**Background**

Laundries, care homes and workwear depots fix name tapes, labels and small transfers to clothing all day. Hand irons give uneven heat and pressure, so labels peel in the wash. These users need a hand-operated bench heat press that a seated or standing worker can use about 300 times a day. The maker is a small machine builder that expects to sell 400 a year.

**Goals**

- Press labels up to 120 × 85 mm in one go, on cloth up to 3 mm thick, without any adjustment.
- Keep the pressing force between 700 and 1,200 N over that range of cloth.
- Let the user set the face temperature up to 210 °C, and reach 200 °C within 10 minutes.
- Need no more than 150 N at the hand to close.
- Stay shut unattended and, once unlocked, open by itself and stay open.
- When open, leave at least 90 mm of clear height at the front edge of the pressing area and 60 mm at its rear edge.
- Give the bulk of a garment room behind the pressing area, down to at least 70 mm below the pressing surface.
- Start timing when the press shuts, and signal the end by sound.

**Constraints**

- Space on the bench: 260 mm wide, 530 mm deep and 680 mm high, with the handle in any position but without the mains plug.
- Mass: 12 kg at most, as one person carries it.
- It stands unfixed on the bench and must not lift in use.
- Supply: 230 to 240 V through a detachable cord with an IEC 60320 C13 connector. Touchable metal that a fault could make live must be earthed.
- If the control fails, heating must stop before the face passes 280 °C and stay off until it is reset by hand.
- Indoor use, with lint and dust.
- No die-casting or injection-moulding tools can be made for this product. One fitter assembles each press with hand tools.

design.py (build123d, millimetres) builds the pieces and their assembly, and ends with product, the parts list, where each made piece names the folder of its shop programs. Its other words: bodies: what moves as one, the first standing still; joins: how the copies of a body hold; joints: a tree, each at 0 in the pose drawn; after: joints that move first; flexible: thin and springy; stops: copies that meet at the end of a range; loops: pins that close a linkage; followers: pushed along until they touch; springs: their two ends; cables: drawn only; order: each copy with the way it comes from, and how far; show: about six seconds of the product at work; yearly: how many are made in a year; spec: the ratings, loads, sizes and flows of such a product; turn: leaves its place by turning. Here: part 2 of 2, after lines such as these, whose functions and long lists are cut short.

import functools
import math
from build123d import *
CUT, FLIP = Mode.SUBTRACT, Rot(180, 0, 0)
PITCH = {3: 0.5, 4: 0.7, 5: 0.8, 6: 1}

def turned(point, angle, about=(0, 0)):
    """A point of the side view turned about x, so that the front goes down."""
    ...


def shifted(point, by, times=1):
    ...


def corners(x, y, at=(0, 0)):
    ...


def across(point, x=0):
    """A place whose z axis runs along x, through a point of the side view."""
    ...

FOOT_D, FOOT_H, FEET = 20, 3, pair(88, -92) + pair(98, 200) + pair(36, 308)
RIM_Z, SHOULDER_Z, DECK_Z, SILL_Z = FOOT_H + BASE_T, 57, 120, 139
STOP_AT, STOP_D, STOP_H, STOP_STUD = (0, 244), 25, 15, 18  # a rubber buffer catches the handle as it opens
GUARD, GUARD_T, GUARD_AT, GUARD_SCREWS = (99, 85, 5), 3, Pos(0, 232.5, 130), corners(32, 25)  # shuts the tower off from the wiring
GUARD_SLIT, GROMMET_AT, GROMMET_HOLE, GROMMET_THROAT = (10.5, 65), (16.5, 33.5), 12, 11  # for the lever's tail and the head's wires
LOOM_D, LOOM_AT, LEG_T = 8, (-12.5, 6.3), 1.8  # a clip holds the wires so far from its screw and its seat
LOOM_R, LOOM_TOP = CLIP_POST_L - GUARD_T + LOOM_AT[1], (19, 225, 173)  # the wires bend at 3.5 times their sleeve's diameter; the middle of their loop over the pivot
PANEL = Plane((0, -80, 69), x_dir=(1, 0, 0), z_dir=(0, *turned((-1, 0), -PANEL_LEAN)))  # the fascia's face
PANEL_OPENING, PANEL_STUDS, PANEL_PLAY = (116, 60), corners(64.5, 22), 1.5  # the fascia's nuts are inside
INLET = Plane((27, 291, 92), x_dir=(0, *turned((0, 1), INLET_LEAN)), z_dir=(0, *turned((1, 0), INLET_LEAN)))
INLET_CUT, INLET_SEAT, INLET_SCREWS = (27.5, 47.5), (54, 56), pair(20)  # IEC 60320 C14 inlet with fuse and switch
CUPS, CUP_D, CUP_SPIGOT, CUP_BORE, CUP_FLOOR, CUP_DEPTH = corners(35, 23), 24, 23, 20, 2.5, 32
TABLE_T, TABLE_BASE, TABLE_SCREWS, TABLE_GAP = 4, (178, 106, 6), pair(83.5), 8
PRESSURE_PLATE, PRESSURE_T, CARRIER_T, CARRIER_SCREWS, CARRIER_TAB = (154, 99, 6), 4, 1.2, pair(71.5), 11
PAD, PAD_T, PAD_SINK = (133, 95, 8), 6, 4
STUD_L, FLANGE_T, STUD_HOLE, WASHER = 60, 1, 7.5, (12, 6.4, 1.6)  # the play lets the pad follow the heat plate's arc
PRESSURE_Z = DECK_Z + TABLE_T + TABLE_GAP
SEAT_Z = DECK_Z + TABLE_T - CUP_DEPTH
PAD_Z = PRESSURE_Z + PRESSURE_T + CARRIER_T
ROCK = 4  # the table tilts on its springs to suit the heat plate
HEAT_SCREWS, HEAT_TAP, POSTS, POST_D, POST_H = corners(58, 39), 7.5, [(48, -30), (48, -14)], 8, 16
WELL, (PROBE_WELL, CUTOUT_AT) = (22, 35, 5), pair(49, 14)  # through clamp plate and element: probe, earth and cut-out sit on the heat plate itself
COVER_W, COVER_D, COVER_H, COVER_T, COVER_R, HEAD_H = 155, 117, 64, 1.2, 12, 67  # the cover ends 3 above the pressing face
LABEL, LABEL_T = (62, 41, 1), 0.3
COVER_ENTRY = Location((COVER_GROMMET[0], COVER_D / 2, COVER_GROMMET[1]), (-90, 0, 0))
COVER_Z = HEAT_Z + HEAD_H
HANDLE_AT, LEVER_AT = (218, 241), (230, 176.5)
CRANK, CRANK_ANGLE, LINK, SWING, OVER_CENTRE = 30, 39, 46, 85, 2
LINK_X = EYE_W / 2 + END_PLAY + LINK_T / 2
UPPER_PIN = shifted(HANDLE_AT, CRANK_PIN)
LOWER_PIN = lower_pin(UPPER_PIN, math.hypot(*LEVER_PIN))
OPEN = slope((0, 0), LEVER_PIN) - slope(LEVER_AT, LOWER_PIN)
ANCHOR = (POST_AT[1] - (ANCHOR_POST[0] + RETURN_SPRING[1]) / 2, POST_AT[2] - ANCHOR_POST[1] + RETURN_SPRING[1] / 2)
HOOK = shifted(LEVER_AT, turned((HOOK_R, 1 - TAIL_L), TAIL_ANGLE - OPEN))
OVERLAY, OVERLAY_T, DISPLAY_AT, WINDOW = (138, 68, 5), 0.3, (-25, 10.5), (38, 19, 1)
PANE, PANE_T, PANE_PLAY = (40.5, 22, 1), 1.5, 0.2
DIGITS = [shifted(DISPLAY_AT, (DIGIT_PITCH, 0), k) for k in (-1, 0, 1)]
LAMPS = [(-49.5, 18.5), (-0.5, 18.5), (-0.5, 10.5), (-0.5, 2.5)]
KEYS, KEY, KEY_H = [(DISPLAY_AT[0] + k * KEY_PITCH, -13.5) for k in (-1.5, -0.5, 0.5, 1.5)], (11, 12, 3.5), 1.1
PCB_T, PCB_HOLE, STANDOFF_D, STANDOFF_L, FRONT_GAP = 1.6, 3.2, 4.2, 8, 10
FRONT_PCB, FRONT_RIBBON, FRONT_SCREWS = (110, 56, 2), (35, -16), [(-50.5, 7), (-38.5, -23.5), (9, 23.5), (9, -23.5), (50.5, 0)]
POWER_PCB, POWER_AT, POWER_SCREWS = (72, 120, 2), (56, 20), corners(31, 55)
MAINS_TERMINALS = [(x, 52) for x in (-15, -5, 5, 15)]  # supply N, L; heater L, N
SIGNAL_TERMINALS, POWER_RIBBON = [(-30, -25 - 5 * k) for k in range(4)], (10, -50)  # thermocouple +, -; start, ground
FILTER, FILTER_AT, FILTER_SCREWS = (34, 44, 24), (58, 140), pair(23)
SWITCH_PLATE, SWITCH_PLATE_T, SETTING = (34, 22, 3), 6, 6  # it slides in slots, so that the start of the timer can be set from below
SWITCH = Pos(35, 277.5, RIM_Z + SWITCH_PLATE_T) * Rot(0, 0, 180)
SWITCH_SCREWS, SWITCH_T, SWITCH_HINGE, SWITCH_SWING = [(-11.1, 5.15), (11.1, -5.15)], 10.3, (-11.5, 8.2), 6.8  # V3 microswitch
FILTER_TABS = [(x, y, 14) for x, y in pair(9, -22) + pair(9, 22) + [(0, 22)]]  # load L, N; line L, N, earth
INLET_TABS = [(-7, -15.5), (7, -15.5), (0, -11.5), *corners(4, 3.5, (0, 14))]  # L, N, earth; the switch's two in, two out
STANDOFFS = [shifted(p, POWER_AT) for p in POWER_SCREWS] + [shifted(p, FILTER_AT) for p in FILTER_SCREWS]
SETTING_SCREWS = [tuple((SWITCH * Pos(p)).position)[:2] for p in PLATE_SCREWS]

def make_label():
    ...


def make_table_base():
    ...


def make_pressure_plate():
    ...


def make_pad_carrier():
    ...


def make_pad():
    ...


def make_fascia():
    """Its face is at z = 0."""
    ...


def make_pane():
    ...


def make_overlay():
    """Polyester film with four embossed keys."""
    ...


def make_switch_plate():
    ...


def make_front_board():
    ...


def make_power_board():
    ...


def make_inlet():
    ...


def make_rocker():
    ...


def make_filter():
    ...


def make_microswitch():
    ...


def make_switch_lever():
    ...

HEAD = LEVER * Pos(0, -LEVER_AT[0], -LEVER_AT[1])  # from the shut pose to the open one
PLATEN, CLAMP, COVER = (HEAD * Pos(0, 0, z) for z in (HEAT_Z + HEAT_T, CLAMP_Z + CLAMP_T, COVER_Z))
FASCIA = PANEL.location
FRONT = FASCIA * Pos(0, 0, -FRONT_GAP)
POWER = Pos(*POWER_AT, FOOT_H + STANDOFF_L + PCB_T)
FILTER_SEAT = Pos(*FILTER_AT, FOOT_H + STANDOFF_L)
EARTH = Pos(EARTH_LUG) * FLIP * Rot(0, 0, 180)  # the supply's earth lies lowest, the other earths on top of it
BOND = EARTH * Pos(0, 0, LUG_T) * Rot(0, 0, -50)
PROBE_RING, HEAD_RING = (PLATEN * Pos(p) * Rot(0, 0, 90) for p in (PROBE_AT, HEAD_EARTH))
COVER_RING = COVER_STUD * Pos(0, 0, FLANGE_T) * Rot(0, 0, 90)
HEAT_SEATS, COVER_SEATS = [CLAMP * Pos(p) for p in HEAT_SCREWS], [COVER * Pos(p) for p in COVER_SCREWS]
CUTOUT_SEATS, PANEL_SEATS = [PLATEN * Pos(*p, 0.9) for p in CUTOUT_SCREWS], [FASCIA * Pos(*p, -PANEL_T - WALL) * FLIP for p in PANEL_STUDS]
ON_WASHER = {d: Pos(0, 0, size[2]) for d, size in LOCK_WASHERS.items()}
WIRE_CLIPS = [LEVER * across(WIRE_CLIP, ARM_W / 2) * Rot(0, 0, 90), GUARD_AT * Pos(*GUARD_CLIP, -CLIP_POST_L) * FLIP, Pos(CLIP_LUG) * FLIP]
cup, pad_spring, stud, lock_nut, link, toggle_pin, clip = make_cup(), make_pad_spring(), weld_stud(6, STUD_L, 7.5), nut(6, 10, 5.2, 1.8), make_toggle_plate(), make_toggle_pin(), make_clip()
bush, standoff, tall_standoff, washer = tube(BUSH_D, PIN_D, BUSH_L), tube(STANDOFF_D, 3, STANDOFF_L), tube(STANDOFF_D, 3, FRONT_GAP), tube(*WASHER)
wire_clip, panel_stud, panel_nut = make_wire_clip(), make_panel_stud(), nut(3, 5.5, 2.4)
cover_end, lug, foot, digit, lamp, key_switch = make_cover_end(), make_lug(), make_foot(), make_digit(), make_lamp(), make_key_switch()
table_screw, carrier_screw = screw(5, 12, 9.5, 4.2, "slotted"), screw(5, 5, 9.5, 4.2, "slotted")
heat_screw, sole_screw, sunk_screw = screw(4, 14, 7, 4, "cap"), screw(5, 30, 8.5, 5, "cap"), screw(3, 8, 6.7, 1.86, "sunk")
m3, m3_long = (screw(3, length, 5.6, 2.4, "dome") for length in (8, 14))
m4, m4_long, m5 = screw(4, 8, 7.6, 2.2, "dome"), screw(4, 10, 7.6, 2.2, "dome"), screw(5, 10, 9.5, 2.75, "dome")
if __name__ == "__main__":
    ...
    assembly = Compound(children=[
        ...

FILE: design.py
        *[HEAD * across((0, COVER_Z), x) * cover_end for x in (-COVER_W / 2, COVER_W / 2 - COVER_T)],  # Cover end
        *[seat * ON_WASHER[4] * m4 for seat in COVER_SEATS],  # Cover screw

        HEAD * Pos(0, -COVER_D / 2, COVER_Z - COVER_R - LABEL[1] / 2) * Rot(90, 0, 0) * make_label(),  # Label-1
        *[seat * wire_clip for seat in WIRE_CLIPS],  # Wire clip
        *[seat * Pos(0, 0, LEG_T) * m5 for seat in WIRE_CLIPS],  # Clip screw
        Pos(0, 0, DECK_Z) * make_table_base(),  # Table base-1
        *[Pos(*p, DECK_Z + TABLE_T) * table_screw for p in TABLE_SCREWS],  # Table screw
        *[Pos(*p, DECK_Z + TABLE_T) * cup for p in CUPS],  # Cup
        *[Pos(*p, SEAT_Z) * pad_spring for p in CUPS],  # Pad spring
        Pos(0, 0, PRESSURE_Z) * make_pressure_plate(),  # Pressure plate-1
        *[Pos(*p, PRESSURE_Z) * FLIP * stud for p in CUPS],  # Stud
        *[Pos(*p, SEAT_Z - CUP_FLOOR) * FLIP * washer for p in CUPS],  # Stud washer
        *[Pos(*p, SEAT_Z - CUP_FLOOR - WASHER[2]) * FLIP * lock_nut for p in CUPS],  # Lock nut
        Pos(0, 0, PAD_Z - CARRIER_T) * make_pad_carrier(),  # Pad carrier-1
        *[Pos(*p, PAD_Z) * carrier_screw for p in CARRIER_SCREWS],  # Carrier screw
        Pos(0, 0, PAD_Z) * make_pad(),  # Pad-1
        FASCIA * make_fascia(),  # Fascia plate-1
        FASCIA * make_overlay(),  # Overlay-1
        FASCIA * Pos(*DISPLAY_AT, -PANE_T) * make_pane(),  # Display pane-1
        *[FASCIA * Pos(p) * FLIP * panel_stud for p in PANEL_STUDS],  # Fascia stud
        *[seat * ON_WASHER[3] * panel_nut for seat in PANEL_SEATS],  # Fascia nut
        *[FRONT * Pos(p) * tall_standoff for p in FRONT_SCREWS],  # Fascia standoff
        FRONT * Pos(0, 0, -PCB_T) * make_front_board(),  # Front board-1
        *[FRONT * Pos(*p, -PCB_T) * FLIP * m3 for p in FRONT_SCREWS],  # Front board screw
        *[FRONT * Pos(p) * digit for p in DIGITS],  # Digit
        *[FRONT * Pos(p) * lamp for p in LAMPS],  # Lamp
        *[FRONT * Pos(p) * key_switch for p in KEYS],  # Key switch
        *[Pos(*p, FOOT_H) * standoff for p in STANDOFFS],  # Base standoff
        POWER * Pos(0, 0, -PCB_T) * make_power_board(),  # Power board-1

        *[POWER * Pos(p) * m3 for p in POWER_SCREWS],  # Power board screw
        FILTER_SEAT * make_filter(),  # Mains filter-1
        *[FILTER_SEAT * Pos(*p, 1) * m3 for p in FILTER_SCREWS],  # Filter screw
        SWITCH * Pos(0, 0, -SWITCH_PLATE_T) * make_switch_plate(),  # Switch plate-1
        *[Pos(*p, FOOT_H) * FLIP * m4 for p in SETTING_SCREWS],  # Setting screw
        SWITCH * make_microswitch(),  # Microswitch-1
        SWITCH * make_switch_lever(),  # Microswitch lever-1
        *[SWITCH * Pos(*p, SWITCH_T) * m3_long for p in SWITCH_SCREWS],  # Switch screw
        INLET.location * make_inlet(),  # Mains inlet-1
        INLET.location * Pos(0, 14, 2) * Rot(0, -9, 0) * make_rocker(),  # Mains switch rocker-1
        *[INLET.location * Pos(*p, 3) * sunk_screw for p in INLET_SCREWS],  # Inlet screw
    ])


def copies(name, *numbers):
    """copies("Cup", 4): Cup-1 to Cup-4; copies("E-clip", 3, 4): those two."""
    return [f"{name}-{k}" for k in (range(1, numbers[0] + 1) if len(numbers) == 1 else numbers)]


def put(names, way=None, travel=40):
    return {"put": names if isinstance(names, list) else [names], **({"from": list(way), "travel": travel} if way else {})}


def point(place, *at):
    return list((place * Pos(*at)).position)


def made(folder, material, finish):
    return {"folder": folder, "material": material, "finish": finish}


def bought(name, material, finish, grams, *threads):
    """threads: (male, d, from z, to z)."""
    return {"bought": name, "material": material, "finish": finish, "grams": grams,
            "threads": [{"male": male, "d": d, "pitch": PITCH[d], "from": [0, 0, a], "to": [0, 0, b]} for male, d, a, b in threads]}


X, LEFT, TOP, BELOW = (1, 0, 0), (-1, 0, 0), (0, 0, 1), (0, 0, -1)
HEAD_UP, HEAD_FRONT, HEAD_DOWN, HEAD_BACK = [(0, *turned((0, 1), a - OPEN)) for a in (0, 90, 180, 270)]

OUT, IN, REAR = tuple(PANEL.z_dir), tuple(-PANEL.z_dir), tuple(INLET.z_dir)
PAINT, ZINC, INLET_NAME, SWITCH_NAME = "#d9dcdf paint", "zinc steel", "mains inlet socket IEC 60320 C14, 250 V 10 A, with fuse T3.15 A and two-pole switch", "lever microswitch V3, long lever 50 mm, gold contacts for 0.1 mA to 0.1 A"
STAINLESS = {"material": "stainless steel 304", "finish": "stainless steel"}
TOGGLES = [("left toggle", -LINK_X), ("right toggle", LINK_X)]
ON_PLATEN, ON_STUD = ["Thermal cut-out-1", "Thermocouple-1", "Earth lug-1"], ["Earth lug-4", "Lock washer-9", "Earth nut-1"]
STOP, STOP_NAME = ["Handle stop-1", "Handle stop stud-1"], "rubber bump stop 25 x 15 with stud M6 x 18"
SOLDERED = copies("Digit", 3) + copies("Lamp", 4) + copies("Key switch", 4)


def wire(colour, *route, head=(), d=2):
    """Through points of the frame, then through points of the head. Three more numbers on a point give the way through it."""
    points = [Vector(p[:3]) for p in (*route, *head)]
    ways = [Vector(p[3:] or points[min(k + 1, len(points) - 1)] - points[max(k - 1, 0)]).normalized() for k, p in enumerate((*route, *head))]
    return {"d": d, "finish": f"{colour} rubber", "through": [["frame" if k < len(route) else "head", list(p), list(way)] for k, (p, way) in enumerate(zip(points, ways))]}


def tab(place, at, way):
    """A terminal, and a point on the wire that leaves it."""
    return [point(place, *at), point(place, *(Vector(at) + way))]


def clipped(k, at, *ys):
    """Points of a wire that lies off the middle of the k-th clip's bundle."""
    way = Plane(WIRE_CLIPS[k]).y_dir * (ys[-1] - ys[0])
    return [[*point(WIRE_CLIPS[k], LOOM_AT[0] + at[0], y, LOOM_AT[1] + at[1]), *way] for y in ys]


def loom(u=0, v=0):
    """Through the guard's clip and grommet, and in a slack loop over the lever's pivot; then through the lever's clip and the cover's grommet."""
    under, over = (point(GUARD_AT, *shifted(GROMMET_AT, (0, -LOOM_R)), z) for z in (-GUARD_T, 0))
    bends = [(under, (-90, -60, -30, 0)), (over, (0, 16)), (LOOM_TOP, (16, 45, 75, 105))]  # middle, angles
    tower = [(x + v, *turned((y + LOOM_R + u, z), a, (y, z)), 0, *turned((0, 1), a)) for (x, y, z), angles in bends for a in angles]
    return clipped(1, (v, u), 8, -8) + tower, clipped(0, (u, v), -8, 8) + [point(COVER * COVER_ENTRY, v, -u, z) for z in (8, -4)]


def to_head(colour, k, start, end):
    """The k-th of the loom's four wires."""
    tower, lever = loom(*corners(1.3, 1.3)[k])
    return wire(colour, *start, *clipped(2, BUNDLE[k], 9, -9), (58 + 3 * k, 246, 40), (30 + 3 * k, 204, 86), *tower, head=[*lever, *end[::-1]], d=2.5)


def from_inlet(colour, k, start, end):
    return wire(colour, *start, (40 + 3 * k, 256, 55), *clipped(2, BUNDLE[k], -9, 9), *end[::-1])


# The live runs through inlet, fuse, switch, filter, triac, cut-out and element. Push-on terminals are insulated, in the head nickel-plated steel in glass sleeves
# Wires are 0.75 mm2; those to and in the head, the earth too, are stranded nickel-clad copper in mica and glass braid, 2.5 across, for 400 C; the mains cord plugs in
# Three clips grip the wires and keep them from the lever's tail and the spring; their slack for the base board lies along the right wall
BUNDLE = [turned((2.6, 0), 60 * k) for k in range(6)] + [(0, 0)]  # seven wires fill the lowest clip
INLET_L, INLET_N, INLET_E, *POLES = [tab(INLET.location, (*p, -30), (0, way, -5)) for p, way in zip(INLET_TABS, (6, 6, 6, -6, -6, 6, 6))]  # flag terminals, turned away from the tail
LOAD_L, LOAD_N, LINE_L, LINE_N, FILTER_E = [tab(FILTER_SEAT, (x, 1.3 * y, z), (0, y / 2, 2)) for x, y, z in FILTER_TABS]
SUPPLY_N, SUPPLY_L, HEATER_L, HEATER_N = [tab(POWER, (*p, 3), (0, 20, 2)) for p in MAINS_TERMINALS]
SIGNALS = [tab(POWER, (*p, 3), (-10, 0, 2)) + [(24, 20 + 3 * k, 38 + 2 * k)] for k, p in enumerate(SIGNAL_TERMINALS)]
CUTOUT_TABS = [tab(PLATEN, (*shifted(CUTOUT_AT, (0, y)), 20), (0, 0, 9)) for y in (6, -6)]
POST_TOPS = [tab(PLATEN, (*p, POST_H), (0, 0, 18)) for p in POSTS]
PROBE, HEAD_LUG, COVER_LUG, SUPPLY_LUG, BODY_LUG = [tab(ring, (11, 0, 1.7), (8, 0, 8)) for ring in (PROBE_RING, HEAD_RING, COVER_RING, EARTH, BOND)]
OVER_ARM = [point(PLATEN, x, y, z) for x, y, z in ((-42, 32, 30), (0, 38, 45), (20, 44, 36))]
EARTHING = "#7fb030"
CABLES = [
    wire("brown", *INLET_L, *POLES[0][::-1]), from_inlet("brown", 4, POLES[2], LINE_L), wire("brown", *LOAD_L, *SUPPLY_L[::-1]),
    wire("blue", *INLET_N, *POLES[1][::-1]), from_inlet("blue", 5, POLES[3], LINE_N), wire("blue", *LOAD_N, *SUPPLY_N[::-1]),
    to_head("brown", 3, [*HEATER_L, (82, 112, 28), (84, 165, 30)], [*CUTOUT_TABS[0], point(PLATEN, 32, 44, 28)]), wire("brown", head=[*CUTOUT_TABS[1], *POST_TOPS[1][::-1]], d=2.5),
    to_head("blue", 2, [*HEATER_N, (86, 112, 28), (87, 165, 30)], [*POST_TOPS[0], point(PLATEN, 39, 15, 42), point(PLATEN, 28, 42, 34)]),
    from_inlet(EARTHING, 6, INLET_E, SUPPLY_LUG), wire(EARTHING, *FILTER_E, *BODY_LUG[::-1]),
    to_head(EARTHING, 1, BODY_LUG, HEAD_LUG + OVER_ARM),
    wire(EARTHING, head=[*HEAD_LUG, point(PLATEN, -66, 10, 22), point(PLATEN, -62, -25, 30), *COVER_LUG[::-1]], d=2.5),  # long enough to lift the cover
    to_head("white", 0, [point(POWER, *shifted(SIGNAL_TERMINALS[0], (0, -2.5)), 3), SIGNALS[0][1], (30, -7, 40), (90, 10, 40), (92, 165, 34)], PROBE + OVER_ARM),  # thermocouple lead, insulated for mains; its junction is insulated from the ring
    wire("black", *loom()[0], head=loom()[1], d=LOOM_D),  # no conductor: a glass-fibre sleeve over those four wires
    wire("black", *SIGNALS[2], (28, 180, 36), (26, 280, 32), *tab(SWITCH, (20, -1.5, 5), (4, 0, 8))[::-1], d=1.5),
    wire("black", *SIGNALS[3], (31, 180, 38), (36, 285, 32), *tab(SWITCH, (-9, -14, 5), (0, -4, 8))[::-1], d=1.5),
    wire("grey", *tab(POWER, (*POWER_RIBBON, 6), (0, 0, 20)), *tab(FRONT, (*FRONT_RIBBON, -8), (0, 0, -15))[::-1], d=5),  # ten-way ribbon
]

product = {
    "name": "Heat press for garment labels",
    "yearly": 400,
    "pieces": {
        "Body": made("body", "aluminium A356", PAINT),
        "Base board": made("base_board", "aluminium 5052-H32", "aluminium"),
        "Weight": made("weight", "mild steel S235", ZINC),
        "Guard": made("guard", "aluminium 5052-H32", "aluminium"),
        "Switch plate": made("switch_plate", "aluminium 5052-H32", "aluminium"),
        "Handle": made("handle", "aluminium A356", PAINT),
        "Lever": made("lever", "aluminium A356", PAINT),
        "Handle pin": made("handle_pin", "steel C45", "blackened steel"),
        "Lever pin": made("lever_pin", "steel C45", "blackened steel"),
        "Toggle pin": made("toggle_pin", "steel C45", "blackened steel"),
        "Toggle plate": made("toggle_plate", "structural steel S355", ZINC),
        "Return spring": made("return_spring", "spring steel", "steel"),
        "Heat plate": made("heat_plate", "aluminium 6061-T6", "dark grey paint"),
        "Clamp plate": made("clamp_plate", "mild steel S235", "nickel"),
        "Gasket": made("gasket", "mica", "brown plastic"),  # rigid laminate
        "Cover": made("cover", "steel DC01", PAINT),
        "Cover end": made("cover_end", "steel DC01", PAINT),
        "Label": made("label", "aluminium 1050-H14", "aluminium"),
        "Table base": made("table_base", "mild steel S235", ZINC),
        "Cup": made("cup", "mild steel S235", ZINC),
        "Pad spring": made("pad_spring", "spring steel", "steel"),
        "Pressure plate": made("pressure_plate", "mild steel S235", ZINC),
        "Pad carrier": made("pad_carrier", "steel DC01", ZINC),
        "Pad": made("pad", "silicone", "light grey rubber"),
        "Fascia plate": made("fascia", "aluminium 5052-H32", "aluminium"),
        "Overlay": made("overlay", "PET", "white plastic"),
        "Display pane": made("pane", "acrylic", "clear"),
        "Front board": made("front_board", "FR4", "green plastic"),
        "Power board": made("power_board", "FR4", "green plastic"),
        "Foot": {"bought": "FOOT 20x3"},
        "Buffer": {"bought": "FOOT 20x5"},
        "E-clip": {"bought": "DIN6799 8"},
        "Lock nut": {"bought": "ISO7040 M6"},
        "Earth nut": {"bought": "ISO4032 M4", **STAINLESS},
        "Fascia nut": {"bought": "ISO4032 M3"},
        "Fascia stud": {"bought": "STUD M3x16"},
        "Clip standoff": {"bought": "STANDOFF M5x25"},
        "Stud washer": {"bought": "ISO7089 M6"},
        "Heat plate screw": {"bought": "ISO4762 M4x14", **STAINLESS},
        "Head screw": {"bought": "ISO4762 M5x30", **STAINLESS},  # stainless carries little heat to the lever
        "Small washer": {"bought": "spring lock washer M3, DIN 127 B, 3.1 x 6.2 x 0.8", **STAINLESS, "grams": 0.1},
        "Lock washer": {"bought": "spring lock washer M4, DIN 127 B, 4.1 x 7.6 x 0.9", **STAINLESS, "grams": 0.2},
        "Head washer": {"bought": "spring lock washer M5, DIN 127 B, 5.1 x 9.2 x 1.2", **STAINLESS, "grams": 0.4},
        **{name: {"bought": "ISO7380 M4x10"} for name in ("Base screw", "Earth screw")},  # screws without a lock washer take thread-locking compound
        **{name: {"bought": "ISO7045 M3x8"} for name in ("Guard screw", "Cut-out screw", "Front board screw", "Power board screw", "Filter screw")},
        "Clip screw": {"bought": "ISO7380 M5x10"},
        "Switch screw": {"bought": "ISO7045 M3x14"},
        **{name: {"bought": "ISO7380 M4x8"} for name in ("Lug screw", "Cover screw", "Setting screw", "Weight screw")},
        "Inlet screw": {"bought": "ISO10642 M3x8"},
        "Fascia standoff": {"bought": "STANDOFF M3x10"},
        "Base standoff": {"bought": "STANDOFF M3x8"},
        "Table screw": bought("slotted round head screw M5 x 12", "steel", ZINC, 3, (True, 5, 0, -12)),
        "Carrier screw": bought("slotted round head screw M5 x 5", "steel", ZINC, 2.5, (True, 5, 0, -5)),
        "Stud": bought("weld stud M6 x 60, ISO 13918 PT, steel 4.8, copper plated", "mild steel S235", ZINC, 10.8, (True, 6, 2, STUD_L)),
        "Earth stud": bought("earthing weld stud M4 x 10 with 9 mm flange, stainless steel A2", "stainless steel 304", "stainless steel", 1.3, (True, 4, 2, 10)),  # masked when the cover is coated
        "Spring anchor": bought("shoulder screw 5 x 6, M4, 12.9", "alloy steel 12.9", "blackened steel", 3.4, (True, 4, 0, -8)),
        "Handle stop": bought(STOP_NAME, "rubber", "black rubber", 6.5),
        "Handle stop stud": bought(STOP_NAME, ZINC, ZINC, 9.9, (True, 6, 0, -STOP_STUD)),
        "Bush": bought("wrapped composite bush 10 x 12 x 12", "mild steel strip with sintered bronze and PTFE lining", "tin-plated steel", 3.1),
        "Grommet": {**bought("rubber grommet for a 12 mm hole, 12 x 8, 3 mm panel", "rubber", "black rubber", 1), "flexible": True},
        "Cover grommet": {**bought("silicone grommet for a 12 mm hole, 12 x 8, 1.2 mm panel, 200 C", "silicone", "black rubber", 0.9), "flexible": True},
        "Element": bought("mica plate heating element 133 x 95, 240 V 500 W", "mica", "light grey paint", 70),
        "Thermal cut-out": bought("ceramic bimetal thermal cut-out, manual reset, opens at 250 C and stays open, 10 A", "steatite ceramic", "white ceramic", 8),
        "Thermocouple": bought("type K ring thermocouple, M4", "stainless steel 304", "stainless steel", 0.7),
        "Earth lug": bought("high-temperature ring terminal M4, 0.5-1.5 mm2, 340 C", "nickel-plated steel", "nickel", 0.7),
        "Wire clip": bought("cushioned steel cable clip 8 mm, M5", ZINC, ZINC, 5.8),
        "Digit": bought("seven-segment LED digit 14.2 mm, red, common cathode", "epoxy", "#301014 plastic", 2),
        "Lamp": bought("red LED 3 mm on a spacer", "epoxy", "red plastic", 0.2),
        "Key switch": bought("tactile switch 6 x 6 x 11, 1.6 N", "pa6", "black plastic", 0.3),
        "Mains filter": bought("EMI suppression module for the mains, 250 V 3 A, with push-on terminals", "steel", "tin", 60),
        "Microswitch": bought(SWITCH_NAME, "pbt", "black plastic", 6),
        "Microswitch lever": bought(SWITCH_NAME, "stainless steel 304", "stainless steel", 1),
        "Mains inlet": bought(INLET_NAME, "pa6", "black plastic", 28),
        "Mains switch rocker": bought(INLET_NAME, "pc", "green plastic", 1.5),
    },
    "bodies": {
        "frame": ["Body-1"],
        "handle": ["Handle-1", "Buffer-1", *copies("Bush", 4), "Toggle pin-1", *copies("E-clip", 5, 6)],
        "left toggle": ["Toggle plate-1"],
        "right toggle": ["Toggle plate-2"],
        "head": ["Lever-1", *copies("Bush", 5, 6, 7, 8), "Toggle pin-2", *copies("E-clip", 7, 8), "Heat plate-1", "Element-1", "Clamp plate-1", "Gasket-1", "Cover-1", "Label-1", "Wire clip-1", "Clip screw-1", *ON_PLATEN,
                 "Cover grommet-1", "Earth stud-1", *ON_STUD, *copies("Small washer", 2),
                 *copies("Heat plate screw", 4), *copies("Cut-out screw", 2), *copies("Lug screw", 2), *copies("Head screw", 4), *copies("Head washer", 4), *copies("Lock washer", 8), *copies("Cover end", 2), *copies("Cover screw", 2)],
        "table": ["Pressure plate-1", "Pad carrier-1", "Pad-1", *copies("Carrier screw", 2), *copies("Stud", 4), *copies("Stud washer", 4), *copies("Lock nut", 4)],
        "switch lever": ["Microswitch lever-1"],
        "rocker": ["Mains switch rocker-1"],
    },
    "joins": [
        *[[c, piece, "press"] for c, piece in zip(copies("Bush", 8), 4 * ["Handle-1"] + 4 * ["Lever-1"])],
        ["Grommet-1", "Guard-1", "snap"], ["Cover grommet-1", "Cover-1", "snap"],
        *[[c, "Table base-1", "braze"] for c in copies("Cup", 4)],  # in a furnace, before plating
        *[[c, "Pressure plate-1", "weld"] for c in copies("Stud", 4)],  # capacitor-discharge stud welds, before plating
        *[[c, "Cover-1", "weld"] for c in copies("Cover end", 2)],  # TIG, dressed flush
        ["Earth stud-1", "Cover-1", "weld"],  # capacitor-discharge stud weld
        *[[c, "Fascia plate-1", "press"] for c in copies("Fascia standoff", 5) + copies("Fascia stud", 4)],  # self-clinching: the sheet flows into a groove under the head
        *[[c, "Base board-1", "press"] for c in copies("Base standoff", 6)], ["Clip standoff-1", "Guard-1", "press"],  # self-clinching
        *[[c, "Base board-1", "glue"] for c in copies("Foot", 6)],  # self-adhesive
        *[[c, "Front board-1", "solder"] for c in SOLDERED],
        ["Pad-1", "Pad carrier-1", "glue"],  # neutral-curing (alkoxy) silicone adhesive for 250 C, which gives off no acid onto the zinc
        ["Buffer-1", "Handle-1", "glue"], ["Overlay-1", "Fascia plate-1", "glue"], ["Display pane-1", "Overlay-1", "glue"], ["Label-1", "Cover-1", "glue"],  # self-adhesive
    ],
    "joints": [
        {"name": "pull", "type": "hinge", "on": "frame", "moves": "handle", "at": [0, *HANDLE_AT], "axis": X, "range": [0, SWING]},  # the return spring keeps its heel on the stop, and the toggle, past its dead point, keeps it shut
        *[{"name": body, "type": "hinge", "on": "handle", "moves": body, "at": [x, *UPPER_PIN], "axis": X} for body, x in TOGGLES],
        {"name": "close", "type": "hinge", "on": "frame", "moves": "head", "at": [0, *LEVER_AT], "axis": X},
        {"name": "sink", "type": "turn-slide", "on": "frame", "moves": "table", "at": [0, 0, SEAT_Z], "axis": BELOW, "about": X, "range": {"slide": [0, TABLE_GAP], "turn": [-ROCK, ROCK]},
         "after": {"sink.slide": TABLE_GAP / 2}},  # it floats on its four springs, so it rocks about y too, and gives 0.75 sideways before the studs touch
        {"name": "trip", "type": "hinge", "on": "frame", "moves": "switch lever", "at": point(SWITCH, *SWITCH_HINGE, SWITCH_T / 2), "axis": BELOW, "range": [0, SWITCH_SWING]},
        {"name": "power", "type": "hinge", "on": "frame", "moves": "rocker", "at": point(INLET.location, 0, 14, 2), "axis": list(INLET.y_dir), "range": [0, 18]},
    ],
    "loops": [{"between": [body, "head"], "at": [x, *LOWER_PIN], "axis": X} for body, x in TOGGLES],
    "stops": [
        {"joint": "pull", "at": 0, "between": ["Handle-1", "Handle stop-1"]},
        {"joint": "pull", "at": SWING, "between": ["Buffer-1", "Cover-1"]},
        {"joint": "sink.slide", "at": 0, "between": ["Stud washer-1", "Cup-1"]},
        {"joint": "sink.slide", "at": TABLE_GAP, "between": ["Pressure plate-1", "Table base-1"]},
    ],
    "followers": [
        {"joint": "sink.slide", "between": ["Pad-1", "Heat plate-1"], "toward": -1},
        {"joint": "trip", "between": ["Microswitch lever-1", "Lever-1"], "toward": -1},
    ],
    "springs": [
        {"copy": "Return spring-1", "from": ["frame", [0, *ANCHOR]], "to": ["head", [0, *HOOK]]},
        *[{"copy": c, "from": ["frame", [*p, SEAT_Z]], "to": ["table", [*p, PRESSURE_Z]]} for c, p in zip(copies("Pad spring", 4), CUPS)],
    ],
    "cables": CABLES,
    "spec": {"size": [230, None, 610], "grams": 11500, "volts": 240, "watts": 500, "hot": {"Element-1": 235},
             "work": [{"drive": "pull", "by": "arm", "out": "sink.slide", "travel": PAD_SINK, "newtons": 850}]},
    "order": [
        put("Body-1"),
        {"group": "table", "steps": [
            put("Table base-1"), put(copies("Cup", 4), BELOW), put(copies("Pad spring", 4), TOP),
            {"group": "studded plate", "steps": [put("Pressure plate-1"), put(copies("Stud", 4), BELOW)]}, put("@studded plate", TOP, 70), put(copies("Stud washer", 4), BELOW), put(copies("Lock nut", 4), BELOW)]},
        put("@table", TOP, 60), put(copies("Table screw", 2), TOP),
        {"group": "pad", "steps": [put("Pad carrier-1"), put("Pad-1", TOP)]}, put("@pad", TOP), put(copies("Carrier screw", 2), TOP),
        {"group": "head", "steps": [
            put("Heat plate-1"), put("Element-1", HEAD_UP), put("Clamp plate-1", HEAD_UP), put(ON_PLATEN, HEAD_UP), put(copies("Lock washer", 6) + copies("Small washer", 2), HEAD_UP),
            put(copies("Heat plate screw", 4) + copies("Cut-out screw", 2) + copies("Lug screw", 2), HEAD_UP), put("Gasket-1", HEAD_UP),
            {"group": "lever", "steps": [put("Lever-1"), put(copies("Bush", 5, 7), LEFT), put(copies("Bush", 6, 8), X), put("Wire clip-1", X), put("Clip screw-1", X)]}, put("@lever", HEAD_UP),
            put(copies("Head washer", 4), HEAD_UP), put(copies("Head screw", 4), HEAD_UP),
            {"group": "cover", "steps": [put("Cover-1"), put("Cover end-1", LEFT), put("Cover end-2", X), *[put(c, HEAD_DOWN, 60) for c in ("Earth stud-1", *ON_STUD)], put("Cover grommet-1", HEAD_BACK)]},
            put("@cover", HEAD_UP, 70),
            put(copies("Lock washer", 7, 8), HEAD_UP), put(copies("Cover screw", 2), HEAD_UP), put("Label-1", HEAD_FRONT)]},
        {"put": ["@head"], "turn": {"at": [0, *LEVER_AT], "axis": X, "angle": 10}, "path": [[0, -20, 0], [0, 15, 200]]},
        put("Lever pin-1", X, 130), put(copies("E-clip", 3, 4), (0, 1, 0)), put(STOP, TOP, 70),
        {"group": "handle", "steps": [
            put("Handle-1"), put(copies("Bush", 1, 3), LEFT), put(copies("Bush", 2, 4), X), put("Buffer-1", (0, -1, 0)), put("Toggle pin-1", X, 50),
            put("Toggle plate-1", LEFT), put("Toggle plate-2", X), put(copies("E-clip", 5, 6), TOP)]},
        put("@handle", TOP, 80), put("Handle pin-1", X, 130), put(copies("E-clip", 1, 2), TOP), put("Toggle pin-2", X, 50), put(copies("E-clip", 7, 8), (0, -1, 0), 20),

        {"group": "guard", "steps": [put("Guard-1"), put("Clip standoff-1", TOP), put("Grommet-1", (0, 1, 0), 20)]}, put("@guard", BELOW, 140), put(copies("Guard screw", 4), BELOW),
        put(copies("Wire clip", 2, 3), BELOW, 140), put(copies("Clip screw", 2, 3), BELOW, 140),
        put("Return spring-1", BELOW), put("Spring anchor-1", BELOW),  # screwed to the body through one eye, stretched, then hooked on the lever's tail
        {"group": "panel", "steps": [
            put("Fascia plate-1"), put(copies("Fascia standoff", 5) + copies("Fascia stud", 4), OUT), put("Overlay-1", OUT), put("Display pane-1", IN),
            {"group": "front board", "steps": [put("Front board-1"), *[put(c, OUT) for c in SOLDERED]]}, put("@front board", IN), put(copies("Front board screw", 5), IN)]},
        put("@panel", OUT, 60), put(copies("Small washer", 3, 4, 5, 6), IN, 20), put(copies("Fascia nut", 4), IN, 20),
        put(["Mains inlet-1", "Mains switch rocker-1"], REAR), put(copies("Inlet screw", 2), REAR), *[put(c, BELOW) for c in ("Earth lug-2", "Earth lug-3", "Lock washer-10", "Earth screw-1")],
        {"group": "base", "steps": [
            put("Base board-1"), put(copies("Base standoff", 6), BELOW), put(["Power board-1", "Mains filter-1", "Switch plate-1", *copies("Weight", 2)], TOP), put(copies("Setting screw", 2) + copies("Weight screw", 4), BELOW), put(["Microswitch-1", "Microswitch lever-1"], TOP),
            put(copies("Power board screw", 4) + copies("Filter screw", 2) + copies("Switch screw", 2), TOP)]},
        put("@base", BELOW, 60), put(copies("Base screw", 6) + copies("Foot", 6), BELOW),
    ],
    "show": [{"move": {"power": 18}, "seconds": 0.4}, {"light": True, "seconds": 0.6}, {"move": {"pull": SWING}, "seconds": 2}, {"light": True, "seconds": 1.2}, {"move": {"pull": 0}, "seconds": 1.8}],
}
